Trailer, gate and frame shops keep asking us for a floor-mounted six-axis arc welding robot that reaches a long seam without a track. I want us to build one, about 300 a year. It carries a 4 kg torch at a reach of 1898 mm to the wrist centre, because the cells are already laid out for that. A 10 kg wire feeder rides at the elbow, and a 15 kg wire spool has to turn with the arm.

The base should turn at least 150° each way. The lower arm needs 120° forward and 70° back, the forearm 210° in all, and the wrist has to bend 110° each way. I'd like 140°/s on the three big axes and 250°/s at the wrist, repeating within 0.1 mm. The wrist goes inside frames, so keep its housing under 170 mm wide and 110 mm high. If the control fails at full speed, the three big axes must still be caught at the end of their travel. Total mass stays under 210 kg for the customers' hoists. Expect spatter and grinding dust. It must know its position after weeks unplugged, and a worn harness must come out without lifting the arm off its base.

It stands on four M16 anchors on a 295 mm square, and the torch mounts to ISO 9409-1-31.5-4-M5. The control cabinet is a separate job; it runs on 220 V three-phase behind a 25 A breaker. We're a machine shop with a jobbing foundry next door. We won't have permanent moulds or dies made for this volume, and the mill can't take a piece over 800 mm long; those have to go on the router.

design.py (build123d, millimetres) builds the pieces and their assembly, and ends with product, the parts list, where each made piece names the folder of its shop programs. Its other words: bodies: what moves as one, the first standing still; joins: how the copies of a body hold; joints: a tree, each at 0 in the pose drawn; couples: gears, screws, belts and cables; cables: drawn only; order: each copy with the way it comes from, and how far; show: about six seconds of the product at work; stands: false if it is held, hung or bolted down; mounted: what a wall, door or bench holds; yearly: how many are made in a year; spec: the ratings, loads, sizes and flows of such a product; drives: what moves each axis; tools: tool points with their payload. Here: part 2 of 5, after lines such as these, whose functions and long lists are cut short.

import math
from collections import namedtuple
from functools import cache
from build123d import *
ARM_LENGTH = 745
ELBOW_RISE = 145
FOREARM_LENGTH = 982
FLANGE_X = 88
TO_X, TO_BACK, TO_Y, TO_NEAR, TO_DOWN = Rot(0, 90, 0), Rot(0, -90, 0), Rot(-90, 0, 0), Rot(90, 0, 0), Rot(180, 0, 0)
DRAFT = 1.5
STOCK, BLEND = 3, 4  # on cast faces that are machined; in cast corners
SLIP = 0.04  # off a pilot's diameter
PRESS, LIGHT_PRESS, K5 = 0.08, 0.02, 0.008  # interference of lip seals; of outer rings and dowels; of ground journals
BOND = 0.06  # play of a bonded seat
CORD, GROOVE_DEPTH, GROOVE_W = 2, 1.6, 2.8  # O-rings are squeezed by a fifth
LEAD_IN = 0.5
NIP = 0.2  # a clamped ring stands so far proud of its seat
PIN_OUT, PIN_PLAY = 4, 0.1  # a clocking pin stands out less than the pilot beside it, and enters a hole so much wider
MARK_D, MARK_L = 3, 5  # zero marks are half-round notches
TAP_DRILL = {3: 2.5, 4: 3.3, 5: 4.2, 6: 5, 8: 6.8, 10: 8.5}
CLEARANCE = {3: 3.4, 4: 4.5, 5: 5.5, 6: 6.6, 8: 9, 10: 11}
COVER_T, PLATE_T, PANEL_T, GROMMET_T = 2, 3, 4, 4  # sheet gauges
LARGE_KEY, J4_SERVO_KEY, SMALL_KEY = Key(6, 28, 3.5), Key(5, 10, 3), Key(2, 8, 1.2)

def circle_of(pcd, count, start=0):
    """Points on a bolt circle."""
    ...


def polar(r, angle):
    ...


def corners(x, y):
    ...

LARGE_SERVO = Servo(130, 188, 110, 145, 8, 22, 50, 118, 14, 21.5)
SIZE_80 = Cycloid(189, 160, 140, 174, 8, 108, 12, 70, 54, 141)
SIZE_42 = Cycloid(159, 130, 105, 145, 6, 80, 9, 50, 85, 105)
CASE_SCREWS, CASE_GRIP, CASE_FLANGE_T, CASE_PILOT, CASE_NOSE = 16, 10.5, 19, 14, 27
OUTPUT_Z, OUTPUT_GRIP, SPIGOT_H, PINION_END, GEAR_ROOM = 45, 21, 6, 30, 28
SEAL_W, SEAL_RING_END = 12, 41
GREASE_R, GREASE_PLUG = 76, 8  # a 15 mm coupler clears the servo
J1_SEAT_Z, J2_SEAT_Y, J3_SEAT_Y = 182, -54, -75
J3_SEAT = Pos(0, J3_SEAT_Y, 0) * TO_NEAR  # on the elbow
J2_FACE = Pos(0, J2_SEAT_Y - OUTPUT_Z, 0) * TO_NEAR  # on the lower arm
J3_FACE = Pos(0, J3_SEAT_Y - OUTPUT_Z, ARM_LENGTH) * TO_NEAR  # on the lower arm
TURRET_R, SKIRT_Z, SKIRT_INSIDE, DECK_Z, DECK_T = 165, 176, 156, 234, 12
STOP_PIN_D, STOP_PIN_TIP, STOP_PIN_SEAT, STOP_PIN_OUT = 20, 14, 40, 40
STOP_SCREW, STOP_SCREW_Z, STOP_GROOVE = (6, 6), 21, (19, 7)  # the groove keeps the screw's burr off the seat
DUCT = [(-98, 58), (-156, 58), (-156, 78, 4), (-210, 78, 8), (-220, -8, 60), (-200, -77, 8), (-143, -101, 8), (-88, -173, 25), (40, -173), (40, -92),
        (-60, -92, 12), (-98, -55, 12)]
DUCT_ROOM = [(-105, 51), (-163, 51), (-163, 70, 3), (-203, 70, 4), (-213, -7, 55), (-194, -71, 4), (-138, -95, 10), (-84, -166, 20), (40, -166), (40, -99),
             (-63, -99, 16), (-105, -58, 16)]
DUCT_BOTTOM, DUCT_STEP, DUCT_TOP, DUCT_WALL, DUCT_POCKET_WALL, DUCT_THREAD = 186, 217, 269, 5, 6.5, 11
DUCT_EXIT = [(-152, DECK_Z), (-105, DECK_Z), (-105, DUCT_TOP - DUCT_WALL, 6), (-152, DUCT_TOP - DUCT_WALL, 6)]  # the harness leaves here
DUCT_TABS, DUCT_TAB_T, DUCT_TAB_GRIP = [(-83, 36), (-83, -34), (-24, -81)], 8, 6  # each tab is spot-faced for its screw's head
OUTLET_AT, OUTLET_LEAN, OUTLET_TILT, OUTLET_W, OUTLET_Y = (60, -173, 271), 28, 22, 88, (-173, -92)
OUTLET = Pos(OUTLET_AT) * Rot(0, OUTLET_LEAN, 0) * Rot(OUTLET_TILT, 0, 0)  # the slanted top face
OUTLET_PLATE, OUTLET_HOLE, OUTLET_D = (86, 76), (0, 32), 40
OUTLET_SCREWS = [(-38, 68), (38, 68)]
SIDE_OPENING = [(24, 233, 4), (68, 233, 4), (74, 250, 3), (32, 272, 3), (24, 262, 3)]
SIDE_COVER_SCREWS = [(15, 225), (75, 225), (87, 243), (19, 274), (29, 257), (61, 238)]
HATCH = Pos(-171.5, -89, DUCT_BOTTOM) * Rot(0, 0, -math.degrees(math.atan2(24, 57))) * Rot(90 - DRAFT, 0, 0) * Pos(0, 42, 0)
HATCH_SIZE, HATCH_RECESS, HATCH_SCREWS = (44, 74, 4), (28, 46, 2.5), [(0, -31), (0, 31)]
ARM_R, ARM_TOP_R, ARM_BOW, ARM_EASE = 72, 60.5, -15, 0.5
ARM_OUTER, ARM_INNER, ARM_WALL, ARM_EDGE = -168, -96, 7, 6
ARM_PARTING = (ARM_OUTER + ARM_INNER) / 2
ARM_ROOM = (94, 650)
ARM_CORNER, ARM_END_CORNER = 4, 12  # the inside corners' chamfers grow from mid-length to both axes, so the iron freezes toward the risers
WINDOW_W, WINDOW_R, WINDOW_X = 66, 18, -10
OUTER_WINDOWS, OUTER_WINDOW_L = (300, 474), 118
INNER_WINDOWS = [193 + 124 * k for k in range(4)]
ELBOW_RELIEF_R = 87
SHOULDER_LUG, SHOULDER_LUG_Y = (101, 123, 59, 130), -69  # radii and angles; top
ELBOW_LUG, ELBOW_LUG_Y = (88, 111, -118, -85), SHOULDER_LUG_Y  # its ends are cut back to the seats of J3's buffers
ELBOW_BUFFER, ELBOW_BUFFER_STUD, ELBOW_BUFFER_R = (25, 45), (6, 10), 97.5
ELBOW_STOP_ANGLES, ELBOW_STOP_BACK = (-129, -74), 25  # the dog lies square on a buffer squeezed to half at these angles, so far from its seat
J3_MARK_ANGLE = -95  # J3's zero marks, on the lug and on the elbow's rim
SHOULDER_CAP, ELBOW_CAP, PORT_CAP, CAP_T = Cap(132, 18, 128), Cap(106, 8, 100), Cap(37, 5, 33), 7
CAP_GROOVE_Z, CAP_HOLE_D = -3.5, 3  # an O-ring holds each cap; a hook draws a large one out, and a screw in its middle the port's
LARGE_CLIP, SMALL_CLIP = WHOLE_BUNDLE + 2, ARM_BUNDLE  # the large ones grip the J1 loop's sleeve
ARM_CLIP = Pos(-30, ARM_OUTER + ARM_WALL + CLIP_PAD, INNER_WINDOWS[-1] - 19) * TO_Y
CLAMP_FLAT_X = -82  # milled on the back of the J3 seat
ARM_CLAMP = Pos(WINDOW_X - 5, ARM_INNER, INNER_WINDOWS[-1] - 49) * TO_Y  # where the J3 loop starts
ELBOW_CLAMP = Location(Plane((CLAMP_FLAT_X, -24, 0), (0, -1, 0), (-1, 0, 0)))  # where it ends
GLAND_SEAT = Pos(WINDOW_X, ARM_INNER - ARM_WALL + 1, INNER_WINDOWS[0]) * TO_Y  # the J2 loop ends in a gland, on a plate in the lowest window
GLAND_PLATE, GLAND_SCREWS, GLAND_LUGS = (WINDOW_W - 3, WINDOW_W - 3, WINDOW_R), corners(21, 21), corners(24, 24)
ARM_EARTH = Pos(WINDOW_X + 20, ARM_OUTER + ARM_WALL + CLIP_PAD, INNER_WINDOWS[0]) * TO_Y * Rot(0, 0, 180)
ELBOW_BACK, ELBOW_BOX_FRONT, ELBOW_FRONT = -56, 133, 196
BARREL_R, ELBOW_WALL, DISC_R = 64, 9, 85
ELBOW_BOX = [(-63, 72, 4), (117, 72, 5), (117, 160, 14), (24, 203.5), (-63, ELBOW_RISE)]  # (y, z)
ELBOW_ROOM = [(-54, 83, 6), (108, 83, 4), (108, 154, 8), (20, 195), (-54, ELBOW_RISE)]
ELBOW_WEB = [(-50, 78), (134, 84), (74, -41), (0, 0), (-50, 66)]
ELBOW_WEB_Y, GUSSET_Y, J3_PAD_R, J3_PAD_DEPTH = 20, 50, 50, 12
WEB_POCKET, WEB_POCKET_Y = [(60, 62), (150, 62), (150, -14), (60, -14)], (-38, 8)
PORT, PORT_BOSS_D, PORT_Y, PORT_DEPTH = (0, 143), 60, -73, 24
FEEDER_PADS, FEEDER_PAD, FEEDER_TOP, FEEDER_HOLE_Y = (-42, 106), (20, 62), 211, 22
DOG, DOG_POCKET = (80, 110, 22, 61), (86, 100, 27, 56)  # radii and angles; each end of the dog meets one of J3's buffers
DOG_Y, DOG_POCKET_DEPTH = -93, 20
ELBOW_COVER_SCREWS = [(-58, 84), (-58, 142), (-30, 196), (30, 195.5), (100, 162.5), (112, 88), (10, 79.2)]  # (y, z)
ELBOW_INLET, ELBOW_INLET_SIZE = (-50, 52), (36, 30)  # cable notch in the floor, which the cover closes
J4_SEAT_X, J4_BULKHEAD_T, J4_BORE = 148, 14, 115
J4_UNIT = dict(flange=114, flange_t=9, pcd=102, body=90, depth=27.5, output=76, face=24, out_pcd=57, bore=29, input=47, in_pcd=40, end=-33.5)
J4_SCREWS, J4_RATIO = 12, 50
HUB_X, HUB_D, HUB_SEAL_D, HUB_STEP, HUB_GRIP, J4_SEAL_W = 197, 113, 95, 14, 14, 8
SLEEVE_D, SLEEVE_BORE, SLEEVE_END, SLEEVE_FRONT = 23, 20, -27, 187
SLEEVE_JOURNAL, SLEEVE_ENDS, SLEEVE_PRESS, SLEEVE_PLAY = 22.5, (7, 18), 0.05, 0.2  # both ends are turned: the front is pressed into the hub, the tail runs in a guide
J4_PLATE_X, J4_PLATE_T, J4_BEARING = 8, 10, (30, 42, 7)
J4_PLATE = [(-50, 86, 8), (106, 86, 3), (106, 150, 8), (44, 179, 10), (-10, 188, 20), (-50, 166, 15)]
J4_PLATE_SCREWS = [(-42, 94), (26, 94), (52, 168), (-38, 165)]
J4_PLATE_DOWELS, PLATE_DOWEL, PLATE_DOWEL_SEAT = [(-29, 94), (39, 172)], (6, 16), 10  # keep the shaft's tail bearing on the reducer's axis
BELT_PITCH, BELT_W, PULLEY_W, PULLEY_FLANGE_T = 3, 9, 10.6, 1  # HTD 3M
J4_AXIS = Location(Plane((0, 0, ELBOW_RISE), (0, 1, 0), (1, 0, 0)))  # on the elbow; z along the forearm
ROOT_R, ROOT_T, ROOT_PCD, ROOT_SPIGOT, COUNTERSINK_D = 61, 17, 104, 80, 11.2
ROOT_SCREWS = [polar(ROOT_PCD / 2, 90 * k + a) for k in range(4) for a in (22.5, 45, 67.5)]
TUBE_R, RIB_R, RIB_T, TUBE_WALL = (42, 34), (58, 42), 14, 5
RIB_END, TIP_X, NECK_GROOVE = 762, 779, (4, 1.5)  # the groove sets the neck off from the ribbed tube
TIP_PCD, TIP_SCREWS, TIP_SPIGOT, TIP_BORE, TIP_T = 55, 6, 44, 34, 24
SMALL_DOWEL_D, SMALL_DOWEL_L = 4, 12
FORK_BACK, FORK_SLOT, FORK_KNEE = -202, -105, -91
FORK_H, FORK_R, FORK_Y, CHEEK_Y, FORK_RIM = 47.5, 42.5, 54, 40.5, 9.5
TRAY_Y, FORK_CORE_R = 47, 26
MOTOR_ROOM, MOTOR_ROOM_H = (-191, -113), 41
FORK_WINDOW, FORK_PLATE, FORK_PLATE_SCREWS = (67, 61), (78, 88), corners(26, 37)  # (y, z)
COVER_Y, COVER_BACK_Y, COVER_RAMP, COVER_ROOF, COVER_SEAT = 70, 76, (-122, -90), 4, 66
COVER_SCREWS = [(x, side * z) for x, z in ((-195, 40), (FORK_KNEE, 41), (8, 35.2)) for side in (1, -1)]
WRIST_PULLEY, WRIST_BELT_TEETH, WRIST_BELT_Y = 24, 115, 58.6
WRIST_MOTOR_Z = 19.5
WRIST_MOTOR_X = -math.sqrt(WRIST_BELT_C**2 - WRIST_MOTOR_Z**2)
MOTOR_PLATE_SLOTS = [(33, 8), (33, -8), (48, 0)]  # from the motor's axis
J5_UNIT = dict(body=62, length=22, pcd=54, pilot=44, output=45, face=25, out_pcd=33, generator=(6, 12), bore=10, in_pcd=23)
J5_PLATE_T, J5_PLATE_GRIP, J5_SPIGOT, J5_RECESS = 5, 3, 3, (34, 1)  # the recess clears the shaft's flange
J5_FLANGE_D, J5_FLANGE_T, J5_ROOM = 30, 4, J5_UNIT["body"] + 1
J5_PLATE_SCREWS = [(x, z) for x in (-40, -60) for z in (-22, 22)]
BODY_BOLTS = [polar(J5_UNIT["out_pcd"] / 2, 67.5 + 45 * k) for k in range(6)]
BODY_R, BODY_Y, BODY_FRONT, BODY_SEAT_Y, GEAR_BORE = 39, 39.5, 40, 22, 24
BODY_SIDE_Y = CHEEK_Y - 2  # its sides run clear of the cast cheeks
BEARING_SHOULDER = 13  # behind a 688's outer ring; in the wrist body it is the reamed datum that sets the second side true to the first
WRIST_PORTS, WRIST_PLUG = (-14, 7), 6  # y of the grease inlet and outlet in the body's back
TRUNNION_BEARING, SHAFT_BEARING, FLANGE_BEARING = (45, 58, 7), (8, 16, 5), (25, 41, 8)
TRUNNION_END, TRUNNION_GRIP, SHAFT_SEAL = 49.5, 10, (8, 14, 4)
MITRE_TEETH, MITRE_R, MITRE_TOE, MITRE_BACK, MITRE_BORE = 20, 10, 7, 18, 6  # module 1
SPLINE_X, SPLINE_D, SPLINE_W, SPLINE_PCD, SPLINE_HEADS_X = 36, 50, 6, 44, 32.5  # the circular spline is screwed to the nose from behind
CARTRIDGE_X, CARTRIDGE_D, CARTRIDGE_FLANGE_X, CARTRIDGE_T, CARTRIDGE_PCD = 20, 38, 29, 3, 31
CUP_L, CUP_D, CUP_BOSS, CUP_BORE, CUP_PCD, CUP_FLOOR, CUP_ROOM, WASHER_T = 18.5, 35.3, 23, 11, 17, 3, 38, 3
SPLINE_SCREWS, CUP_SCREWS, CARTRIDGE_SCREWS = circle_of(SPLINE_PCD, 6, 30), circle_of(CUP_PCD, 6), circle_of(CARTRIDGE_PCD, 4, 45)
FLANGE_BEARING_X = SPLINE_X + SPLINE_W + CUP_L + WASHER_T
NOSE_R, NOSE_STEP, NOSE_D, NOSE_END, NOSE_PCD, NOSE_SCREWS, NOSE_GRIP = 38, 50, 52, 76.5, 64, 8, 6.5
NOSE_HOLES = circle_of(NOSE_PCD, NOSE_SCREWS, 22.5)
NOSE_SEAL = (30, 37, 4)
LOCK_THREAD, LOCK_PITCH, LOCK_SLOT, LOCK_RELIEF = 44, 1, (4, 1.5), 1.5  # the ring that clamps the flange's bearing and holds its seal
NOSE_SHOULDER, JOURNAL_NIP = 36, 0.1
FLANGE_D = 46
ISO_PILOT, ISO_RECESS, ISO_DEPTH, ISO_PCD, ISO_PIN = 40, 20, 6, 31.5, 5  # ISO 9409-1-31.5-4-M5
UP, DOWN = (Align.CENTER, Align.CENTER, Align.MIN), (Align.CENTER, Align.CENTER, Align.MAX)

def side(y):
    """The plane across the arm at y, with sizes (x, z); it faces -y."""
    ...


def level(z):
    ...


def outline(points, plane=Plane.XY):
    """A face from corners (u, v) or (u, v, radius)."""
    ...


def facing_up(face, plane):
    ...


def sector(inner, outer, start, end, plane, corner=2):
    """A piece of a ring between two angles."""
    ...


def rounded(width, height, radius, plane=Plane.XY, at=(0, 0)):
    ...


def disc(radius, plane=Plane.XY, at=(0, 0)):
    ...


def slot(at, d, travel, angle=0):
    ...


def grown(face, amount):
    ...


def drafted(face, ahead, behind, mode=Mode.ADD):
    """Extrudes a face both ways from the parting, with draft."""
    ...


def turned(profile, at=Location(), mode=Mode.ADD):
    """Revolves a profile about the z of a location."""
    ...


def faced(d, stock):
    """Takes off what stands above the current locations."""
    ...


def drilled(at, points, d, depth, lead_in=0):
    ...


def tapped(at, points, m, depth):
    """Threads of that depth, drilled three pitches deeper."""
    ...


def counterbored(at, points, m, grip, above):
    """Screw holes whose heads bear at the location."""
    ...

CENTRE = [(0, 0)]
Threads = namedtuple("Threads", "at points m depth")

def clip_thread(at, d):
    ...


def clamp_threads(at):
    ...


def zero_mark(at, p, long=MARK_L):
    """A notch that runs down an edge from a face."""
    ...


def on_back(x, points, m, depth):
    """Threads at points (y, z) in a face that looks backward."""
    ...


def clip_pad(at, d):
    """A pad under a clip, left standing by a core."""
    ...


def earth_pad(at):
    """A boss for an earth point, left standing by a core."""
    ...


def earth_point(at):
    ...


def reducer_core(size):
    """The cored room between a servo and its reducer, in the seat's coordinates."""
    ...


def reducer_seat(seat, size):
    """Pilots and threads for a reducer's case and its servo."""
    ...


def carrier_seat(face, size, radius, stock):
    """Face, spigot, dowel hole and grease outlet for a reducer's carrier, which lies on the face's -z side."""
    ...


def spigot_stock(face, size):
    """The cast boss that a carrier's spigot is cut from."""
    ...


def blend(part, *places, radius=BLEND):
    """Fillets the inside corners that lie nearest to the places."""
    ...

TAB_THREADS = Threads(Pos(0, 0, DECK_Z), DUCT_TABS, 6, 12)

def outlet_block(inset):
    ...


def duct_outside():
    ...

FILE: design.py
@cache
def duct_room():
    with BuildPart() as room:
        extrude(outline(DUCT_ROOM, level(DUCT_STEP + DUCT_WALL)), DUCT_TOP - DUCT_STEP - 2 * DUCT_WALL)
        with BuildSketch(level(DUCT_BOTTOM + DUCT_WALL)):  # the pocket beside the drum, with an even wall
            add(grown(outline(DUCT), -DUCT_POCKET_WALL))
            split(bisect_by=Plane.YZ.offset(-140), keep=Keep.BOTTOM)
            Circle(TURRET_R + 2 + DUCT_WALL, mode=Mode.SUBTRACT)
        extrude(amount=DUCT_STEP - DUCT_BOTTOM)
        add(outlet_block(DUCT_WALL + 4))
        extrude(outline([(x, z - 2 * (z == DECK_Z), *r) for x, z, *r in DUCT_EXIT], side(60)), 12)
        extrude(outline(SIDE_OPENING, side(OUTLET_Y[0])), -14)
        for at in SIDE_COVER_SCREWS:  # bosses
            extrude(disc(7, side(OUTLET_Y[0]), at), -DUCT_THREAD - 6, mode=Mode.SUBTRACT)
        extrude(disc(OUTLET_D / 2 + 2, Plane(OUTLET), OUTLET_HOLE), -16)
        extrude(rounded(*HATCH_RECESS[:2], 4, Plane(HATCH)), -12)
    return room.part


DUCT_COVER_THREADS = [Threads(at, points, 4, DUCT_THREAD)
                      for at, points in ((Location(side(OUTLET_Y[0])), SIDE_COVER_SCREWS), (OUTLET, OUTLET_SCREWS), (HATCH, HATCH_SCREWS))]
DUCT_HEADS = Pos(0, 0, DECK_Z + DUCT_TAB_GRIP)


@cache
def make_cable_duct():
    with BuildPart() as duct:
        add(duct_outside())
        add(duct_room(), mode=Mode.SUBTRACT)
        counterbored(DUCT_HEADS, DUCT_TABS, TAB_THREADS.m, DUCT_TAB_GRIP, STOCK)
        for holes in DUCT_COVER_THREADS:
            tapped(*holes)
    return duct.part


# ---- Lower arm
def arm_flank_centre(way):
    """Centre of the front (1) or the rear (-1) flank; both lie ahead of the arm."""
    radius = ARM_LENGTH**2 / (8 * -ARM_BOW)
    low, top = radius + way * ARM_R, radius + way * ARM_TOP_R
    z = (low**2 - top**2 + ARM_LENGTH**2) / (2 * ARM_LENGTH)
    return Vector(math.sqrt(low**2 - z**2), z)


def arm_outline(inset):
    low, top = ARM_R - inset, ARM_TOP_R - inset
    with BuildSketch() as sketch:
        with BuildLine():
            ends = []
            for way in (1, -1):  # each flank is a bow of three arcs that touches both ends
                centre = arm_flank_centre(way)
                foot, head = ((c + (centre - c).normalized() * way * r) for c, r in ((Vector(0, 0), low), (Vector(0, ARM_LENGTH), top)))
                bow = RadiusArc(foot, head, (foot - centre).length, mode=Mode.PRIVATE)
                start, heading = foot, bow % 0
                for end in [*(bow @ t + (centre - bow @ t).normalized() * ARM_EASE for t in (1 / 3, 2 / 3)), head]:
                    start, heading = end, TangentArc(start, end, tangent=heading) % 1
                ends.append((foot, head))
            ThreePointArc(ends[0][0], (0, -low), ends[1][0])
            ThreePointArc(ends[0][1], (0, ARM_LENGTH + top), ends[1][1])
        make_face()
    return facing_up(sketch.face(), Plane.XY)


def arm_block(inset, edge=0):
    half = ARM_INNER - ARM_PARTING - inset
    with BuildPart() as block:
        drafted(side(ARM_PARTING) * arm_outline(inset), half, 0)
        mirror(about=side(ARM_PARTING))
        if edge:
            for face in (block.faces().sort_by(Axis.Y)[0], block.faces().sort_by(Axis.Y)[-1]):
                fillet(face.edges(), edge)
    return block.part


def arm_corner_section(share):
    """A square on its tip, at a share of the arm's length, whose sides are the chamfers of the room's four corners."""
    half_depth = ARM_INNER - ARM_PARTING - ARM_WALL
    half_width = ARM_R + (ARM_TOP_R - ARM_R) * share - ARM_WALL - half_depth * math.tan(math.radians(DRAFT))
    corner = ARM_CORNER + (ARM_END_CORNER - ARM_CORNER) * abs(2 * share - 1)
    bow = (ARM_BOW + ARM_EASE) * 4 * share * (1 - share)
    with BuildSketch() as section:
        RegularPolygon(half_width + half_depth - corner, 4)
    return Pos(bow, ARM_PARTING, share * ARM_LENGTH) * section.face()


ELBOW_LUG_AT = Pos(0, ELBOW_LUG_Y, ARM_LENGTH) * TO_NEAR
ELBOW_BUFFER_AT = [ELBOW_LUG_AT * Rot(0, 0, angle) * Pos(ELBOW_BUFFER_R, -end * ELBOW_STOP_BACK, ELBOW_BUFFER[0] / 2) * Rot(-end * (90 + DRAFT), 0, 0)
                   for angle, end in zip(ELBOW_STOP_ANGLES, (-1, 1))]  # drafted


@cache
def arm_outside():
    with BuildPart() as arm:
        add(arm_block(0, ARM_EDGE))
        foot = ARM_INNER - ARM_EDGE + 2
        drafted(sector(*SHOULDER_LUG, side(foot)), 0, SHOULDER_LUG_Y - foot)  # meets J2's buffers
        with BuildPart():  # carries J3's buffers
            drafted(sector(*ELBOW_LUG, Plane(Pos(0, foot, ARM_LENGTH) * TO_NEAR)), 0, ELBOW_LUG_Y - foot)
            for at in ELBOW_BUFFER_AT:
                split(bisect_by=Plane(at), keep=Keep.BOTTOM)
        for top, lug in ((side(SHOULDER_LUG_Y), SHOULDER_LUG), (Plane(ELBOW_LUG_AT * Rot(0, 0, J3_MARK_ANGLE - 90)), ELBOW_LUG)):  # zero marks
            extrude(rounded(2.5, 9, 1, top, (0, lug[0] + 7)), 1.5, taper=10, mode=Mode.SUBTRACT)
        turned([(0, 0), (ELBOW_RELIEF_R - 1, 0), (ELBOW_RELIEF_R + 1, 40), (0, 40)], J3_FACE * TO_DOWN * Pos(0, 0, STOCK), Mode.SUBTRACT)
        spigot_stock(J2_FACE, SIZE_80)
        spigot_stock(J3_FACE, SIZE_42)
    return arm.part


GLAND_THREADS = Threads(GLAND_SEAT, GLAND_SCREWS, 5, 9)


def arm_windows():
    """Each window's outline on its wall's outer face, and the way into the arm."""
    return ([(rounded(WINDOW_W, OUTER_WINDOW_L, WINDOW_R, side(ARM_OUTER), (WINDOW_X, z)), -1) for z in OUTER_WINDOWS]
            + [(rounded(WINDOW_W, WINDOW_W, WINDOW_R, side(ARM_INNER), (WINDOW_X, z)), 1) for z in INNER_WINDOWS])


@cache
def arm_room():
    with BuildPart() as room:
        add(arm_block(ARM_WALL))
        for z, radius in ((0, ARM_ROOM[0]), (ARM_LENGTH, ARM_LENGTH - ARM_ROOM[1])):
            extrude(disc(radius, side(ARM_INNER), (0, z)), ARM_INNER - ARM_OUTER, mode=Mode.SUBTRACT)
        with BuildPart(mode=Mode.INTERSECT):  # the corners feed the box from both ends
            for shares in ((0, 0.25, 0.5), (0.5, 0.75, 1)):
                loft([arm_corner_section(share) for share in shares])
        for window, way in arm_windows():
            extrude(window, way * (ARM_WALL + 2))
        clip_pad(ARM_CLIP, SMALL_CLIP)
        earth_pad(ARM_EARTH)
        for at in GLAND_LUGS:  # lugs under the gland's plate
            extrude(disc(12, Plane(GLAND_SEAT), at), -GLAND_THREADS.depth, mode=Mode.SUBTRACT)
        for cap, face in ((SHOULDER_CAP, J2_FACE), (ELBOW_CAP, J3_FACE)):  # wells for the carriers' screws
            extrude(disc(cap.well / 2 - STOCK, side(ARM_OUTER), (0, face.position.Z)), ARM_OUTER - face.position.Y + OUTPUT_GRIP + STOCK)
    return room.part


def cap_seat(at, cap, depth):
    """A well under a pushed-in cap."""
    drilled(at, CENTRE, cap.d, cap.sunk + CAP_T, LEAD_IN)
    drilled(at, CENTRE, cap.well, depth)


ARM_ENDS = ((J2_FACE, SIZE_80, SHOULDER_CAP, 87), (J3_FACE, SIZE_42, ELBOW_CAP, 73))  # with the radius of the machined face, which clears the seal ring
ARM_CLIP_THREAD, ARM_CLAMP_THREADS = clip_thread(ARM_CLIP, SMALL_CLIP), clamp_threads(ARM_CLAMP)._replace(depth=ARM_WALL)
ELBOW_BUFFER_THREADS = [Threads(at, CENTRE, ELBOW_BUFFER_STUD[0], ELBOW_BUFFER_STUD[1] + 2) for at in ELBOW_BUFFER_AT]


@cache
def make_lower_arm():
    with BuildPart() as arm:
        add(arm_outside())
        add(arm_room(), mode=Mode.SUBTRACT)
        for face, size, cap, radius in ARM_ENDS:
            carrier_seat(face, size, radius, 10)
            cap_seat(Pos(0, ARM_OUTER, face.position.Z) * TO_NEAR, cap, face.position.Y - OUTPUT_GRIP - ARM_OUTER)
        for holes in (ARM_CLIP_THREAD, *ELBOW_BUFFER_THREADS):
            tapped(*holes)
        earth_point(ARM_EARTH)
        for holes in (ARM_CLAMP_THREADS, GLAND_THREADS):
            drilled(*holes)
    return arm.part


# ---- Elbow housing
J3_MOTOR_Y = J3_SEAT_Y + SIZE_42.gap
J3_GREASE = Threads(Pos(0, -20, 0) * Rot(0, 200, 0) * Pos(0, 0, DISC_R), CENTRE, GREASE_PLUG, DISC_R - LARGE_SERVO.pilot / 2 + 1)
ELBOW_COVER_THREADS, J4_PLATE_THREADS = on_back(ELBOW_BACK, ELBOW_COVER_SCREWS, 4, 9), on_back(J4_PLATE_X, J4_PLATE_SCREWS, 5, 12)
J4_UNIT_THREADS = Threads(J4_AXIS * Pos(0, 0, J4_SEAT_X), circle_of(J4_UNIT["pcd"], J4_SCREWS), 4, J4_BULKHEAD_T + 1)
J4_DOWEL_HOLES = on_back(J4_PLATE_X, J4_PLATE_DOWELS, PLATE_DOWEL[0] - LIGHT_PRESS, PLATE_DOWEL_SEAT)
J3_MARK = zero_mark(J3_SEAT * Pos(0, 0, STOCK), polar(DISC_R - 2, J3_MARK_ANGLE), 3 * MARK_L)  # runs on past the top of the arm's lug
BARREL_MARK = zero_mark(J4_AXIS * Pos(0, 0, ELBOW_FRONT), (0, BARREL_R))

FEEDER_THREADS = Threads(Pos(0, 0, FEEDER_TOP), [(x, y) for x in FEEDER_PADS for y in (-FEEDER_HOLE_Y, FEEDER_HOLE_Y)], 6, 8)
PORT_AT = Pos(PORT[0], PORT_Y, PORT[1]) * TO_NEAR


@cache
def elbow_outside():
    back = ELBOW_BACK - STOCK
    with BuildPart() as box:
        extrude(outline(ELBOW_BOX, Plane.YZ.offset(back)), ELBOW_BOX_FRONT - back + 5)
        with BuildPart(mode=Mode.INTERSECT):
            drafted(outline([(back - 20, ELBOW_BOX[0][1] + 0.5), (ELBOW_BOX_FRONT + 1, ELBOW_BOX[0][1] + 0.5, 4), (ELBOW_BOX_FRONT + 1, 230), (back - 20, 230)],
                            side(0)),
                    70, 120)
    with BuildPart() as gusset:
        drafted(outline([(88, 78), (127, 78), (88, -4)], side(0)), 0, GUSSET_Y)
        extrude(outline([(ELBOW_WEB_Y - 2, -4), (GUSSET_Y, 74), (70, 74), (70, -4)], Plane.YZ), 140, mode=Mode.SUBTRACT)
    with BuildPart() as elbow:
        add(box.part)
        extrude(disc(BARREL_R, Plane(J4_AXIS).offset(back)), ELBOW_FRONT + STOCK - back)
        drafted(outline(ELBOW_WEB, side(0)), -ELBOW_BOX[0][0], ELBOW_WEB_Y)
        drafted(disc(DISC_R, side(0)), -J3_SEAT_Y + STOCK, J3_MOTOR_Y + STOCK)
        add(gusset.part)
        wall, floor = ELBOW_BOX[0][:2]
        blend(elbow, *[(ELBOW_BOX_FRONT, y, ELBOW_RISE + z) for y, z in (polar(BARREL_R, angle) for angle in (25, -45, -135))])
        blend(elbow, (0, ELBOW_WEB_Y, floor), *[(x, y, floor) for x, y in ((88, 35), (106, GUSSET_Y), (124, 35))])
        blend(elbow, (ELBOW_WEB[1][0] - 6, wall / 2, floor), radius=2)
        drafted(disc(PORT_BOSS_D / 2 + 0.5, side(-48), PORT), -48 - PORT_Y, 0)
        drafted(sector(*DOG, side(-60)), -60 - DOG_Y, 0)
        drafted(sector(*DOG_POCKET, side(DOG_Y), 3.5), 0, DOG_POCKET_DEPTH, Mode.SUBTRACT)
        middle, between = sum(DOG[:2]) / 2, sum(DOG[2:]) / 2
        corner = ((DISC_R, 0), (middle, DOG[2]), (DOG[1], between), (middle, DOG[3]), (DISC_R, 90))
        blend(elbow, *[(x, wall, z) for x, z in (polar(*p) for p in corner)])
        for x in FEEDER_PADS:  # pads for the wire feeder; each joins two bosses
            long, wide = FEEDER_PAD
            drafted(outline([(x + u, 200 + v) for u, v in corners(long / 2, FEEDER_TOP + 2 - 200)], side(0)), wide / 2, wide / 2)
    return elbow.part


@cache
def web_pocket():
    with BuildPart() as pocket:
        extrude(outline(WEB_POCKET, side(WEB_POCKET_Y[1])), WEB_POCKET_Y[1] - WEB_POCKET_Y[0])
        fillet(pocket.edges().filter_by(Axis.X), 5)
        extrude(disc(DISC_R + 1, side(20)), 70, mode=Mode.SUBTRACT)
    return pocket.part


@cache
def elbow_room():
    """The J4 drive's room and the J3 gear room."""
    back, wall = ELBOW_BACK - STOCK, J4_SEAT_X - J4_BULKHEAD_T
    with BuildPart() as room:
        extrude(outline(ELBOW_ROOM, Plane.YZ.offset(back)), ELBOW_BOX_FRONT - ELBOW_WALL + 1 - back)
        inside, body, front = BARREL_R - ELBOW_WALL, J4_UNIT["body"] / 2 - STOCK, J4_BORE / 2 - STOCK
        turned([(0, back), (inside, back), (inside, wall, 4), (body, wall), (body, J4_SEAT_X + STOCK), (front, J4_SEAT_X + STOCK), (front, ELBOW_FRONT + STOCK),
                (0, ELBOW_FRONT + STOCK)],
               J4_AXIS)
        for y, z in J4_PLATE_SCREWS + J4_PLATE_DOWELS:  # pillars under the motor plate, joined to the nearest wall
            toward = (y - 4 * (y < 0), z - 4) if z < 120 else (y * 1.08, ELBOW_RISE + (z - ELBOW_RISE) * 1.2)
            extrude(disc(12, Plane.YZ.offset(J4_PLATE_X - 2), toward), 30, mode=Mode.SUBTRACT)
        extrude(rounded(*ELBOW_INLET_SIZE, 7, level(ELBOW_ROOM[0][1] + 2), ELBOW_INLET), -14)
        turned(reducer_core(SIZE_42), J3_SEAT)
        extrude(disc(LARGE_SERVO.pilot / 2 - STOCK, side(J3_MOTOR_Y)), -J3_PAD_DEPTH)
    return room.part


@cache
def make_elbow_housing():
    with BuildPart() as elbow:
        add(elbow_outside())
        add([elbow_room(), web_pocket()], mode=Mode.SUBTRACT)
        extrude(outline([(-70, 68), (125, 68), (125, 215), (-70, 215)], Plane.YZ.offset(ELBOW_BACK)), -STOCK - 1, mode=Mode.SUBTRACT)
        extrude(j4_plate_room(), -STOCK, mode=Mode.SUBTRACT)
        front = J4_AXIS * Pos(0, 0, ELBOW_FRONT)
        with Locations(front):
            faced(2 * BARREL_R + 2, STOCK + 1)
        drilled(front, CENTRE, J4_BORE, ELBOW_FRONT - J4_SEAT_X, 1)
        drilled(J4_UNIT_THREADS.at, CENTRE, J4_UNIT["body"], J4_BULKHEAD_T + 1, LEAD_IN)
        extrude(j3_seat_face(), J3_SEAT_Y - DOG_Y, mode=Mode.SUBTRACT)
        extrude(grown(j3_pad_core(), J3_PAD_R), -J3_PAD_DEPTH, mode=Mode.SUBTRACT)
        reducer_seat(J3_SEAT, SIZE_42)
        extrude(rounded(DISC_R * 2, DISC_R, 1, Plane.YZ.offset(CLAMP_FLAT_X)), -2 * STOCK, mode=Mode.SUBTRACT)
        cap_seat(PORT_AT, PORT_CAP, PORT_DEPTH)
        extrude(rounded(400, 100, 1, level(FEEDER_TOP)), STOCK, mode=Mode.SUBTRACT)
        for holes in (ELBOW_COVER_THREADS, J4_PLATE_THREADS, FEEDER_THREADS, clamp_threads(ELBOW_CLAMP)):
            tapped(*holes)
        for holes in (J3_GREASE, J4_UNIT_THREADS, J4_DOWEL_HOLES, J3_MARK, BARREL_MARK):
            drilled(*holes)
    return elbow.part


def j4_plate_room():
    return grown(outline(J4_PLATE, Plane.YZ.offset(J4_PLATE_X)), 1)


def j3_seat_face():
    """The reducer's seat, which stops short of the dog."""
    return disc(SIZE_42.flange / 2 + 1, side(J3_SEAT_Y))


def j3_pad_core():
    """The corners' centres of the J3 servo's machined pad, which stops under the housing's floor."""
    reach, top = DISC_R + 2 - J3_PAD_R, ELBOW_BOX[0][1] - 1.5 - J3_PAD_R
    with BuildSketch() as core:
        Circle(reach)
        split(bisect_by=Plane.XZ.offset(-top))
    return facing_up(core.face(), side(J3_MOTOR_Y))


# ---- Forearm: z along its axis, measured from J3
def forearm_section(k, z):
    with BuildSketch() as section:
        Circle(TUBE_R[k])
        with PolarLocations(0, 4):
            add(outline([(0, -RIB_T / 2 - 3), (RIB_R[k], -RIB_T / 2 + 1, 4), (RIB_R[k], RIB_T / 2 - 1, 4), (0, RIB_T / 2 + 3)]))
        fillet([v for v in section.vertices() if abs(math.hypot(v.X, v.Y) - TUBE_R[k]) < 0.01], BLEND)
    return level(z) * section.face()


@cache
def forearm_outside():
    root, start = HUB_X + ROOT_T, HUB_X - SPIGOT_H - STOCK
    with BuildPart() as tube:
        loft([forearm_section(0, root - 2), forearm_section(1, RIB_END)], ruled=True)
        turned([(0, start), (ROOT_R + BLEND, start), (ROOT_R + BLEND, root), (0, root)])
        fillet(tube.edges(Select.NEW), BLEND - 1)
        turned([(ROOT_R, start), (ROOT_R, root - 1), (ROOT_R - 2, root + 1), (ROOT_R + 9, root + 1), (ROOT_R + 9, start)], mode=Mode.SUBTRACT)
        (wide, deep), neck, end = NECK_GROOVE, TUBE_R[1] - 0.5, TIP_X + SPIGOT_H + STOCK
        revolve(outline([(0, RIB_END), (neck, RIB_END), (neck - deep - 1, RIB_END + wide / 2, 1.5), (neck, RIB_END + wide), (neck, end), (0, end)], Plane.XZ), Axis.Z)
    return tube.part


@cache
def forearm_room():
    start, end = HUB_X - SPIGOT_H - STOCK, TIP_X + SPIGOT_H + STOCK
    root, tip = TUBE_R[0] - TUBE_WALL, TUBE_R[1] - TUBE_WALL
    with BuildPart() as room:
        turned([(0, start), (root - 2, start), (root - 2, HUB_X + ROOT_T), (root, HUB_X + ROOT_T + 12), (tip, TIP_X - TIP_T - 14),
                (TIP_BORE / 2, TIP_X - TIP_T), (TIP_BORE / 2, end), (0, end)])
    return room.part


ROOT_DOWEL, TIP_DOWEL = [(ROOT_PCD / 2 - 2, 0)], [polar(TIP_PCD / 2, 30)]
ROOT_DOWEL_HOLE = (Pos(0, 0, HUB_X) * TO_DOWN, ROOT_DOWEL, SMALL_DOWEL_D + PIN_PLAY, PIN_OUT + 2, LEAD_IN)
ROOT_MARK = zero_mark(Pos(0, 0, HUB_X) * TO_DOWN, (0, -ROOT_R))
TIP_THREADS = Threads(Pos(0, 0, TIP_X), circle_of(TIP_PCD, TIP_SCREWS), 5, 12)


@cache
def make_forearm():
    with BuildPart() as tube:
        add(forearm_outside())
        add(forearm_room(), mode=Mode.SUBTRACT)
        root, tip = Pos(0, 0, HUB_X) * TO_DOWN, Pos(0, 0, TIP_X)
        for end, d, outer in ((root, ROOT_SPIGOT, ROOT_R), (tip, TIP_SPIGOT, TUBE_R[1])):
            r = (d - SLIP) / 2
            turned([(0, SPIGOT_H), (r, SPIGOT_H, LEAD_IN), (r, 0), (outer + 1, 0), (outer + 1, 12), (0, 12)], end, Mode.SUBTRACT)
        with Locations((0, 0, HUB_X + ROOT_T)), Locations(*ROOT_SCREWS):  # countersunk
            CounterSinkHole(CLEARANCE[5] / 2, COUNTERSINK_D / 2, ROOT_T, 90)
        tapped(*TIP_THREADS)
        drilled(*ROOT_DOWEL_HOLE)
        drilled(tip, TIP_DOWEL, SMALL_DOWEL_D - LIGHT_PRESS, SMALL_DOWEL_L - PIN_OUT)
        drilled(*ROOT_MARK)
    return tube.part


# ---- Wrist fork
def fork_outline(inset, plane, back=FORK_BACK, corner=9):
    high, radius = FORK_H - inset, FORK_R - inset
    slant = math.atan2(high, FORK_KNEE) - math.acos(radius / math.hypot(FORK_KNEE, high))
    x, z = polar(radius, math.degrees(slant))
    with BuildSketch() as sketch:
        with BuildLine():
            Polyline((x, z), (FORK_KNEE, high), (back + inset, high), (back + inset, -high), (FORK_KNEE, -high), (x, -z))
            ThreePointArc((x, -z), (radius, 0), (x, z))
        make_face()
        fillet(sketch.vertices().group_by(Axis.X)[0], corner)
        fillet([v for v in sketch.vertices() if abs(v.X - FORK_KNEE) < 0.01], 120 - inset)
    return facing_up(sketch.face(), plane)


FORK_SEAT = Location(Plane((TIP_X - FOREARM_LENGTH, 0, 0), (0, 1, 0), (1, 0, 0)))  # z points into the fork
FORK_FRONT = Location(Plane.YZ.offset(FORK_SLOT - COVER_T))
FORK_GRIP = MOTOR_ROOM[0] - (TIP_X - FOREARM_LENGTH)
SIDES = (Location(), Rot(180, 0, 0))  # J5 on the motor side, J6 on the near side


@cache
def fork_outside():
    with BuildPart() as fork:
        drafted(fork_outline(0, side(0)), FORK_Y + STOCK, FORK_Y + STOCK)
        turned([(0, -STOCK), (TUBE_R[1], -STOCK), (TUBE_R[1] + 1, 4), (0, 4)], FORK_SEAT)
    return fork.part


def motor_room(y):
    """Where the wrist's servos lie."""
    rear, front, high = MOTOR_ROOM[0] + 2, MOTOR_ROOM[1], MOTOR_ROOM_H
    return outline([(rear, 2 - high, 10), (rear + 24, -high, 10), (front, -high, 3), (front, high, 3), (rear + 24, high, 10), (rear, high - 2, 10)], side(y))


def fork_screw_room(y):
    """The back of the servos' room, milled for the heads of the forearm's screws."""
    return rounded(20, 2 * (FORK_H - FORK_RIM), 8.5, side(y), (MOTOR_ROOM[0] + 10, 0))


@cache
def fork_room():
    with BuildPart() as room:
        extrude(outline([(FORK_SLOT - COVER_T, -CHEEK_Y), (60, -CHEEK_Y), (60, CHEEK_Y), (FORK_SLOT - COVER_T, CHEEK_Y)]), 60, both=True)
        extrude(motor_room(0), FORK_Y + STOCK, both=True)
        extrude(disc(FORK_CORE_R, side(0)), FORK_Y + STOCK, both=True)
        turned([(0, -STOCK), (TIP_SPIGOT / 2 - STOCK, -STOCK), (TIP_SPIGOT / 2 - STOCK, FORK_GRIP + 4), (0, FORK_GRIP + 4)], FORK_SEAT)
        extrude(rounded(*FORK_WINDOW, 12, Plane(FORK_FRONT).offset(1)), -10)  # a driver reaches the forearm's screws through it
    return room.part


def fork_tray():
    """The belt's tray in a cheek."""
    return fork_outline(FORK_RIM, side(TRAY_Y), MOTOR_ROOM[0] - FORK_RIM, 8.5)


def cover_threads(turn):
    return Threads(turn * Pos(0, FORK_Y, 0) * TO_Y, COVER_SCREWS, 3, 9)


def tray_threads(turn, points):
    """Through the floor of a cheek's tray."""
    return Threads(turn * Pos(0, TRAY_Y, 0) * TO_Y, points, 3, TRAY_Y - CHEEK_Y)


MOTOR_PLATE_SCREWS = [(WRIST_MOTOR_X + x, -WRIST_MOTOR_Z - z) for x, z in MOTOR_PLATE_SLOTS]
FORK_PLATE_THREADS = Threads(FORK_FRONT, FORK_PLATE_SCREWS, 3, 7)
FORK_DOWEL_HOLE = (FORK_SEAT * TO_DOWN, [(x, -y) for x, y in TIP_DOWEL], SMALL_DOWEL_D + PIN_PLAY, FORK_GRIP + 1, LEAD_IN)
CHEEK_MARK = zero_mark(Pos(0, FORK_Y, 0) * TO_Y, (0, 1 - FORK_R), FORK_Y - CHEEK_Y + 0.5)
FORK_BORES = (J5_UNIT["body"], TRUNNION_BEARING[1] - LIGHT_PRESS)


@cache
def make_wrist_fork():
    with BuildPart() as fork:
        add(fork_outside())
        add(fork_room(), mode=Mode.SUBTRACT)
        for turn, d in zip(SIDES, FORK_BORES):
            extrude(turn * rounded(600, 200, 1, side(FORK_Y)), -STOCK - 1, mode=Mode.SUBTRACT)
            extrude(turn * fork_tray(), TRAY_Y - FORK_Y, mode=Mode.SUBTRACT)
            drilled(turn * Pos(0, TRAY_Y, 0) * TO_Y, CENTRE, d, 8, LEAD_IN)
            tapped(*cover_threads(turn))
            drilled(*tray_threads(turn, MOTOR_PLATE_SCREWS))
        extrude(fork_screw_room(0), FORK_Y, both=True, mode=Mode.SUBTRACT)
        drilled(*tray_threads(SIDES[0], J5_PLATE_SCREWS))
        seat = FORK_SEAT * TO_DOWN
        with Locations(seat):
            faced(2 * TUBE_R[1] + 6, STOCK + 1)
        drilled(seat, CENTRE, TIP_SPIGOT, FORK_GRIP + 1, LEAD_IN)
        drilled(seat, circle_of(TIP_PCD, TIP_SCREWS), CLEARANCE[5], FORK_GRIP + 1)
        for holes in (FORK_DOWEL_HOLE, FORK_PLATE_THREADS, CHEEK_MARK):
            drilled(*holes)
    return fork.part


@cache
def fork_cover_outside():
    """Drawn on the motor side of the fork."""
    with BuildPart() as cover:
        drafted(fork_outline(1.4, side(FORK_Y - 2)), 0, COVER_BACK_Y - FORK_Y + 2)
        extrude(outline([(COVER_RAMP[0] - 8, COVER_BACK_Y + 1.5), (COVER_RAMP[1], COVER_Y, 40), (60, COVER_Y), (60, 90), (COVER_RAMP[0] - 8, 90)]), 60,
                both=True, mode=Mode.SUBTRACT)
        roof = [e for e in cover.edges() if e.bounding_box().min.Y > COVER_Y - 0.1]
        fillet([e for e in roof if not (e.geom_type == GeomType.LINE and abs(e.tangent_at().Z) > 0.99 and e.center().X > MOTOR_ROOM[0])], 3)
    return cover.part


@cache
def fork_cover_room():
    with BuildPart() as room:
        drafted(fork_outline(FORK_RIM + 0.5, side(FORK_Y - 2), MOTOR_ROOM[0] - FORK_RIM, 8), 0, COVER_Y - COVER_ROOF - FORK_Y + 2)
        extrude(rounded(67, 70, 8, side(COVER_Y - COVER_ROOF), (-151.5, 0)), COVER_Y - COVER_BACK_Y, taper=20)
    return room.part


@cache
def make_fork_cover():
    with BuildPart() as cover:
        add(fork_cover_outside())
        add(fork_cover_room(), mode=Mode.SUBTRACT)
        split(bisect_by=side(FORK_Y), keep=Keep.BOTTOM)
        counterbored(Pos(0, COVER_SEAT, 0) * TO_Y, COVER_SCREWS, 3, COVER_SEAT - FORK_Y, 12)
    return cover.part


# ---- Wrist body
J6_AXIS = Location(Plane.YZ)  # z along the tool
CARTRIDGE_THREADS = Threads(J6_AXIS * Pos(0, 0, CARTRIDGE_FLANGE_X), CARTRIDGE_SCREWS, 3, 6)
NOSE_THREADS = Threads(J6_AXIS * Pos(0, 0, BODY_FRONT), NOSE_HOLES, 3, 6.5)
WRIST_GREASE = on_back(-BODY_R, [(y, 0) for y in WRIST_PORTS], WRIST_PLUG, 9)
GREASE_WAY = BODY_R - GEAR_BORE / 2 + 2  # depth from the back into the gear room
BODY_MARK = zero_mark(Pos(0, BODY_SIDE_Y, 0) * TO_Y, (0, -BODY_R))
BODY_BEARING_SEAT = (Pos(0, BODY_SEAT_Y, 0) * TO_Y, CENTRE, SHAFT_BEARING[1] + K5, SHAFT_BEARING[2] + NIP)


@cache
def wrist_body_outside():
    with BuildPart() as body:
        extrude(disc(BODY_R, side(BODY_SIDE_Y + STOCK)), BODY_SIDE_Y + BODY_Y + 2 * STOCK)
        extrude(disc(NOSE_R, Plane.YZ), BODY_FRONT + STOCK)
    return body.part


@cache
def wrist_body_room():
    with BuildPart() as room:
        extrude(disc(J5_UNIT["body"] / 2 - 2, side(BODY_Y + STOCK)), BODY_Y - BODY_SEAT_Y - 2)
        extrude(disc(TRUNNION_BEARING[0] / 2 - STOCK, side(-BODY_Y - STOCK)), BODY_SEAT_Y - BODY_Y)
        extrude(disc(GEAR_BORE / 2 - 2, side(-BODY_Y)), -BODY_Y - 11)
        extrude(disc(GEAR_BORE / 2 - 2.5, Plane.YZ), BODY_FRONT + STOCK)
    return room.part


@cache
def make_wrist_body():
    with BuildPart() as body:
        add(wrist_body_outside())
        add(wrist_body_room(), mode=Mode.SUBTRACT)
        motor_side, near_side, front = Pos(0, BODY_SIDE_Y, 0) * TO_Y, Pos(0, -BODY_Y, 0) * TO_NEAR, J6_AXIS * Pos(0, 0, BODY_FRONT)
        with Locations(motor_side, near_side, front):
            faced(120, 6)
        turned([(25, BODY_Y), (45, BODY_Y), (45, BODY_SIDE_Y), (25, BODY_SIDE_Y)], TO_NEAR, Mode.SUBTRACT)  # leaves a shoulder for the bearing's inner ring
        drilled(motor_side, CENTRE, J5_ROOM, BODY_SIDE_Y - BODY_SEAT_Y - 2)
        drilled(motor_side, CENTRE, J5_UNIT["output"], BODY_SIDE_Y - BODY_SEAT_Y)
        drilled(near_side, CENTRE, TRUNNION_BEARING[0], BODY_Y - BODY_SEAT_Y, LEAD_IN)
        drilled(near_side, CENTRE, GEAR_BORE + 1, BODY_Y + 14)
        drilled(near_side, CENTRE, BEARING_SHOULDER, 2 * BODY_Y)
        drilled(*BODY_BEARING_SEAT, 0.3)
        drilled(near_side, BODY_BOLTS, CLEARANCE[4], 2 * BODY_Y)
        drilled(front, CENTRE, SPLINE_D, BODY_FRONT - SPLINE_HEADS_X, LEAD_IN)
        drilled(front, CENTRE, CARTRIDGE_D + 1, BODY_FRONT - CARTRIDGE_FLANGE_X)
        drilled(CARTRIDGE_THREADS.at, CENTRE, GEAR_BORE, CARTRIDGE_FLANGE_X - 2, LEAD_IN)
        tapped(*CARTRIDGE_THREADS)
        tapped(*NOSE_THREADS)
        tapped(*WRIST_GREASE)
        drilled(*WRIST_GREASE[:2], TAP_DRILL[WRIST_PLUG], GREASE_WAY)
        drilled(*BODY_MARK)
    return body.part


# ---- Turned pieces. Each profile is (radius, z) or (radius, z, chamfer).
def seal_ring_profile(size):
    """Set on a reducer's case with flexible sealant, and levered off again: it holds the lip seal and hides the case's screws."""
    seat, r, lip = (size.body + BOND) / 2, (size.body - PRESS) / 2, CASE_NOSE + SEAL_W
    return [(seat, CASE_FLANGE_T, LEAD_IN), (size.flange / 2, CASE_FLANGE_T), (size.flange / 2, CASE_FLANGE_T + 4), (size.body / 2 + 5, SEAL_RING_END),
            (r - 5, SEAL_RING_END), (r - 5, lip), (r, lip), (r, CASE_NOSE + 1), (seat, CASE_NOSE)]


def cap_profile(cap):
    r = cap.d / 2 - 0.1
    back = [(0, -CAP_T)] if cap is PORT_CAP else [(r - 5, -CAP_T), (r - 5, -3), (0, -3)]
    return [(0, 0), (r, 0, LEAD_IN), (r, -CAP_T, LEAD_IN), *back]


PORT_CAP_THREAD = Threads(Location(), CENTRE, 3, 3.5)


def cap_hole(cap):
    return Location(), [polar(cap.d / 2 - 8, 20)], CAP_HOLE_D, 3


def o_ring_groove(d, z):
    """Round a pilot that enters a bore of that diameter."""
    root, low, high = d / 2 - GROOVE_DEPTH, z - GROOVE_W / 2, z + GROOVE_W / 2
    turned([(root, low), (d / 2, low), (d / 2, high), (root, high)], mode=Mode.SUBTRACT)


def grooved_cap(cap):
    with BuildPart() as lid:
        turned(cap_profile(cap))
        o_ring_groove(cap.d, CAP_GROOVE_Z)
        if cap is PORT_CAP:
            tapped(*PORT_CAP_THREAD)
        else:
            drilled(*cap_hole(cap))
    return lid.part


HUB_BACK = J4_SEAT_X + J4_UNIT["face"]
HUB_PROFILE = [(SLEEVE_JOURNAL / 2, HUB_BACK, LEAD_IN), (J4_UNIT["output"] / 2, HUB_BACK), (J4_UNIT["output"] / 2, HUB_BACK - 3, LEAD_IN),
               (HUB_SEAL_D / 2, HUB_BACK - 3, 1), (HUB_SEAL_D / 2, HUB_X - HUB_STEP), (HUB_D / 2, HUB_X - HUB_STEP, LEAD_IN), (HUB_D / 2, HUB_X, LEAD_IN),
               (ROOT_SPIGOT / 2, HUB_X, LEAD_IN), (ROOT_SPIGOT / 2, HUB_X - SPIGOT_H - 1), (SLEEVE_BORE / 2, HUB_X - SPIGOT_H - 1, 1.5),
               (SLEEVE_BORE / 2, SLEEVE_FRONT), (SLEEVE_JOURNAL / 2, SLEEVE_FRONT)]
SLEEVE_STEPS = SLEEVE_END + SLEEVE_ENDS[0], SLEEVE_FRONT - SLEEVE_ENDS[1]
SLEEVE_PROFILE = [(SLEEVE_BORE / 2, SLEEVE_END, 0.3), (SLEEVE_JOURNAL / 2, SLEEVE_END, LEAD_IN), (SLEEVE_JOURNAL / 2, SLEEVE_STEPS[0]), (SLEEVE_D / 2, SLEEVE_STEPS[0] + 1),
                  (SLEEVE_D / 2, SLEEVE_STEPS[1] - 1), ((SLEEVE_JOURNAL + SLEEVE_PRESS) / 2, SLEEVE_STEPS[1]), ((SLEEVE_JOURNAL + SLEEVE_PRESS) / 2, SLEEVE_FRONT, LEAD_IN),
                  (SLEEVE_BORE / 2, SLEEVE_FRONT, 0.3)]
SHAFT_FRONT = J4_SEAT_X + J4_UNIT["end"]
SHAFT_BACK, SHAFT_FLANGE_T, SHAFT_SHOULDER = SLEEVE_END + 7, 5, J4_PLATE_X - 1
SHAFT_BORE, J4_JOURNAL, JOURNAL = SLEEVE_D + 2, (J4_BEARING[0] + K5) / 2, (SHAFT_BEARING[0] + K5) / 2
J4_SHAFT_PROFILE = [(SHAFT_BORE / 2, SHAFT_BACK, LEAD_IN), (15 - SLIP / 2, SHAFT_BACK, LEAD_IN), (15 - SLIP / 2, SHAFT_SHOULDER - 9),
                    (J4_JOURNAL, SHAFT_SHOULDER - 8), (J4_JOURNAL, SHAFT_SHOULDER), (16.5, SHAFT_SHOULDER), (16.5, SHAFT_FRONT - SHAFT_FLANGE_T),
                    (26.5, SHAFT_FRONT - SHAFT_FLANGE_T, LEAD_IN), (26.5, SHAFT_FRONT + 3, LEAD_IN), (J4_UNIT["input"] / 2, SHAFT_FRONT + 3, LEAD_IN),
                    (J4_UNIT["input"] / 2, SHAFT_FRONT), (SHAFT_BORE / 2, SHAFT_FRONT, LEAD_IN)]
SHAFT_SEAT = (SHAFT_BEARING[1] + K5) / 2  # H7: the outer rings slide in, and the inner ones are pressed on
FLANGE_SEAT, FLANGE_JOURNAL = (FLANGE_BEARING[1] - LIGHT_PRESS / 2) / 2, (FLANGE_BEARING[0] + K5) / 2
SHAFT_SEAL_END = TRUNNION_END - SHAFT_BEARING[2] - 1  # behind the outer bearing
TRUNNION_PROFILE = [(SHAFT_SEAT, BODY_SEAT_Y, 0.3), (22.5 - SLIP / 2, BODY_SEAT_Y, LEAD_IN), (22.5 - SLIP / 2, BODY_Y - 1), (22.5, BODY_Y), (22.5, BODY_Y + 7),
                    (24.5, BODY_Y + 7), (24.5, TRUNNION_END, LEAD_IN), (SHAFT_SEAT, TRUNNION_END, 0.3), (SHAFT_SEAT, TRUNNION_END - 5),
                    (SHAFT_SEAL[1] / 2, TRUNNION_END - 5, 0.3), (SHAFT_SEAL[1] / 2, SHAFT_SEAL_END - SHAFT_SEAL[2]),
                    (BEARING_SHOULDER / 2, SHAFT_SEAL_END - SHAFT_SEAL[2]), (BEARING_SHOULDER / 2, BODY_SEAT_Y + 5), (SHAFT_SEAT, BODY_SEAT_Y + 5)]
PULLEY_END = WRIST_BELT_Y + PULLEY_W / 2
CLIP_GROOVE = (7.6, 0.9)  # DIN 471, 8 x 0.8


def gear_stub(seat):
    """The end of a shaft that takes a mitre gear, with the collar that bears on the first bearing."""
    r = (MITRE_BORE - 0.02) / 2
    return [(0, MITRE_TOE), (r, MITRE_TOE, 0.3), (r, MITRE_BACK), (5, MITRE_BACK), (5, seat), (JOURNAL, seat)]


CROSS_SHAFT_PROFILE = [*gear_stub(BODY_SEAT_Y), (JOURNAL, TRUNNION_END), (3.99, TRUNNION_END + CLIP_GROOVE[1]), (3.99, PULLEY_END, 0.3), (0, PULLEY_END)]
GENERATOR_END = SPLINE_X + SPLINE_W + 4
J6_SHAFT_END = GENERATOR_END - 0.5  # short of the hub's end, so that the end screw clamps the hub
J6_SHAFT_PROFILE = [*gear_stub(CARTRIDGE_X), (JOURNAL, SPLINE_X), (2.99, SPLINE_X), (2.99, J6_SHAFT_END, 0.3), (0, J6_SHAFT_END)]
J6_END_THREAD = Threads(Pos(0, 0, J6_SHAFT_END), CENTRE, 3, 5.5)
CARTRIDGE_FACE, CARTRIDGE_END, CARTRIDGE_R = CARTRIDGE_FLANGE_X + CARTRIDGE_T, SPLINE_X - 1, (GEAR_BORE - SLIP) / 2

CARTRIDGE_PROFILE = [(SHAFT_SEAT, CARTRIDGE_X, 0.3), (CARTRIDGE_R, CARTRIDGE_X, LEAD_IN), (CARTRIDGE_R, CARTRIDGE_FLANGE_X), (CARTRIDGE_D / 2, CARTRIDGE_FLANGE_X),
                     (CARTRIDGE_D / 2, CARTRIDGE_FACE), (CARTRIDGE_R, CARTRIDGE_FACE), (CARTRIDGE_R, CARTRIDGE_END, LEAD_IN), (SHAFT_SEAT, CARTRIDGE_END, 0.3),
                     (SHAFT_SEAT, CARTRIDGE_END - 5), (BEARING_SHOULDER / 2, CARTRIDGE_END - 5), (BEARING_SHOULDER / 2, CARTRIDGE_X + 5),
                     (SHAFT_SEAT, CARTRIDGE_X + 5)]
J5_BEARING_Z = (J5_RECESS[1] - SHAFT_BEARING[2], J5_UNIT["face"])  # in the plate and in the wrist body; z as for the J5 reducer
J5_FLANGE_Z, J5_SHAFT_R = J5_UNIT["generator"][0] - J5_FLANGE_T, (J5_UNIT["bore"] - 0.02) / 2
J5_SHAFT_BACK, J5_SHAFT_END = TRAY_Y - PULLEY_END, J5_BEARING_Z[1] + SHAFT_BEARING[2]
J5_SHAFT_PROFILE = [(0, J5_SHAFT_BACK), (3.99, J5_SHAFT_BACK, 0.3), (3.99, J5_BEARING_Z[0] - 1), (JOURNAL, J5_BEARING_Z[0]), (JOURNAL, J5_RECESS[1]),
                    (J5_SHAFT_R, J5_RECESS[1]), (J5_SHAFT_R, J5_FLANGE_Z), (J5_FLANGE_D / 2, J5_FLANGE_Z, 0.3), (J5_FLANGE_D / 2, J5_UNIT["generator"][0], 0.3),
                    (J5_SHAFT_R, J5_UNIT["generator"][0]), (J5_SHAFT_R, J5_BEARING_Z[1], 0.3), (JOURNAL, J5_BEARING_Z[1]), (JOURNAL, J5_SHAFT_END, 0.3),
                    (0, J5_SHAFT_END)]
J5_SHAFT_THREADS = Threads(Pos(0, 0, J5_UNIT["generator"][0]), circle_of(J5_UNIT["in_pcd"], 4, 45), 3, J5_FLANGE_T)
BEARING_FRONT = FLANGE_BEARING_X + FLANGE_BEARING[2]
SEAT_END, JOURNAL_END = BEARING_FRONT - NIP, FLANGE_BEARING_X + JOURNAL_NIP  # the seat and the journal end short of the rings, so both rings are clamped
LOCK_CLEAR, SPLINE_FRONT = LOCK_THREAD / 2 + 0.3, SPLINE_X + SPLINE_W
NOSE_PROFILE = [(SPLINE_D / 2, BODY_FRONT, 0.3), (NOSE_R, BODY_FRONT, 0.3), (NOSE_R, NOSE_STEP, 1), (NOSE_D / 2 + 1, NOSE_STEP),
                (NOSE_D / 2, NOSE_STEP + 1), (NOSE_D / 2, NOSE_END, 1), (LOCK_THREAD / 2, NOSE_END), (LOCK_THREAD / 2, SEAT_END + LOCK_RELIEF),
                (LOCK_CLEAR, SEAT_END + LOCK_RELIEF), (LOCK_CLEAR, SEAT_END), (FLANGE_SEAT, SEAT_END, 0.3), (FLANGE_SEAT, FLANGE_BEARING_X),
                (NOSE_SHOULDER / 2, FLANGE_BEARING_X), (NOSE_SHOULDER / 2, FLANGE_BEARING_X - 2), (CUP_ROOM / 2, FLANGE_BEARING_X - 3),
                (CUP_ROOM / 2, SPLINE_FRONT, LEAD_IN), (SPLINE_D / 2, SPLINE_FRONT)]
SPLINE_THREADS = Threads(Pos(0, 0, SPLINE_FRONT) * TO_DOWN, SPLINE_SCREWS, 3, 7)
LOCK_PROFILE = [(NOSE_SEAL[1] / 2, BEARING_FRONT), (LOCK_THREAD / 2, BEARING_FRONT, 0.75), (LOCK_THREAD / 2, NOSE_END, 0.75), (NOSE_SEAL[1] / 2, NOSE_END, 0.3)]
NOSE_MARK, FLANGE_MARK = zero_mark(Pos(0, 0, NOSE_END), (0, NOSE_D / 2)), zero_mark(Pos(0, 0, FLANGE_X - ISO_DEPTH), (0, FLANGE_D / 2), MARK_L + 0.5)
CUP_END = FLANGE_BEARING_X - WASHER_T
FLANGE_PROFILE = [(0, CUP_END - CUP_FLOOR), ((CUP_BORE - SLIP) / 2, CUP_END - CUP_FLOOR, 0.3), ((CUP_BORE - SLIP) / 2, JOURNAL_END),
                  (FLANGE_JOURNAL, JOURNAL_END, 0.3), (FLANGE_JOURNAL, BEARING_FRONT), (NOSE_SEAL[0] / 2, BEARING_FRONT),
                  (NOSE_SEAL[0] / 2, NOSE_END + 0.5), (FLANGE_D / 2, NOSE_END + 0.5, LEAD_IN), (FLANGE_D / 2, FLANGE_X - ISO_DEPTH, LEAD_IN),
                  (ISO_PILOT / 2 - 0.01, FLANGE_X - ISO_DEPTH), (ISO_PILOT / 2 - 0.01, FLANGE_X, LEAD_IN), (ISO_RECESS / 2, FLANGE_X, LEAD_IN),
                  (ISO_RECESS / 2, FLANGE_X - ISO_DEPTH), (0, FLANGE_X - ISO_DEPTH)]
WASHER_PROFILE = [(CUP_BORE / 2 + 0.1, CUP_END), (14.5, CUP_END, 0.3), (14.5, FLANGE_BEARING_X), (CUP_BORE / 2 + 0.1, FLANGE_BEARING_X)]
STOP_PIN_PROFILE = [(0, STOP_PIN_OUT), (STOP_PIN_TIP / 2, STOP_PIN_OUT, 1), ((STOP_PIN_D - SLIP) / 2, 0), ((STOP_PIN_D - SLIP) / 2, -STOP_PIN_SEAT, 1),
                    (0, -STOP_PIN_SEAT)]  # the taper spreads the bend
STOP_GROOVE_Z = [-STOP_SCREW_Z + end * STOP_GROOVE[1] / 2 for end in (-1, 1)]
FLAT = 0.5  # depth of the flat under the wave generator's set screw


def revolved(profile):
    with BuildPart() as piece:
        turned(profile)
    return piece.part


def make_large_seal_ring():
    return revolved(seal_ring_profile(SIZE_80))


def make_small_seal_ring():
    return revolved(seal_ring_profile(SIZE_42))


def make_shoulder_cap():
    return grooved_cap(SHOULDER_CAP)


def make_elbow_cap():
    return grooved_cap(ELBOW_CAP)


def make_port_cap():
    return grooved_cap(PORT_CAP)


def make_stop_pin():
    with BuildPart() as pin:
        turned(STOP_PIN_PROFILE)
        root, (low, high) = STOP_GROOVE[0] / 2, STOP_GROOVE_Z
        turned([(root, low), (STOP_PIN_D, low), (STOP_PIN_D, high), (root, high)], mode=Mode.SUBTRACT)
    return pin.part


def flat(radius, z0, z1):
    """A flat on the +x side of a shaft."""
    with Locations((radius - FLAT + 2, 0, z0)):
        Box(4, 12, z1 - z0, align=UP, mode=Mode.SUBTRACT)


def key_outline(key, radius, z):
    """The floor of a key's seat, on the +x side of a shaft."""
    return Plane.YZ.offset(radius - key.sunk) * slot((0, z), key.wide, key.long - key.wide, 90)


def key_seat(key, radius, z):
    extrude(key_outline(key, radius, z), key.wide, dir=(1, 0, 0), mode=Mode.SUBTRACT)


def key_top(key, radius):
    return radius - key.sunk + key.wide


MITRE_KEY_Z = MITRE_BACK - SMALL_KEY.long / 2 - 1.5
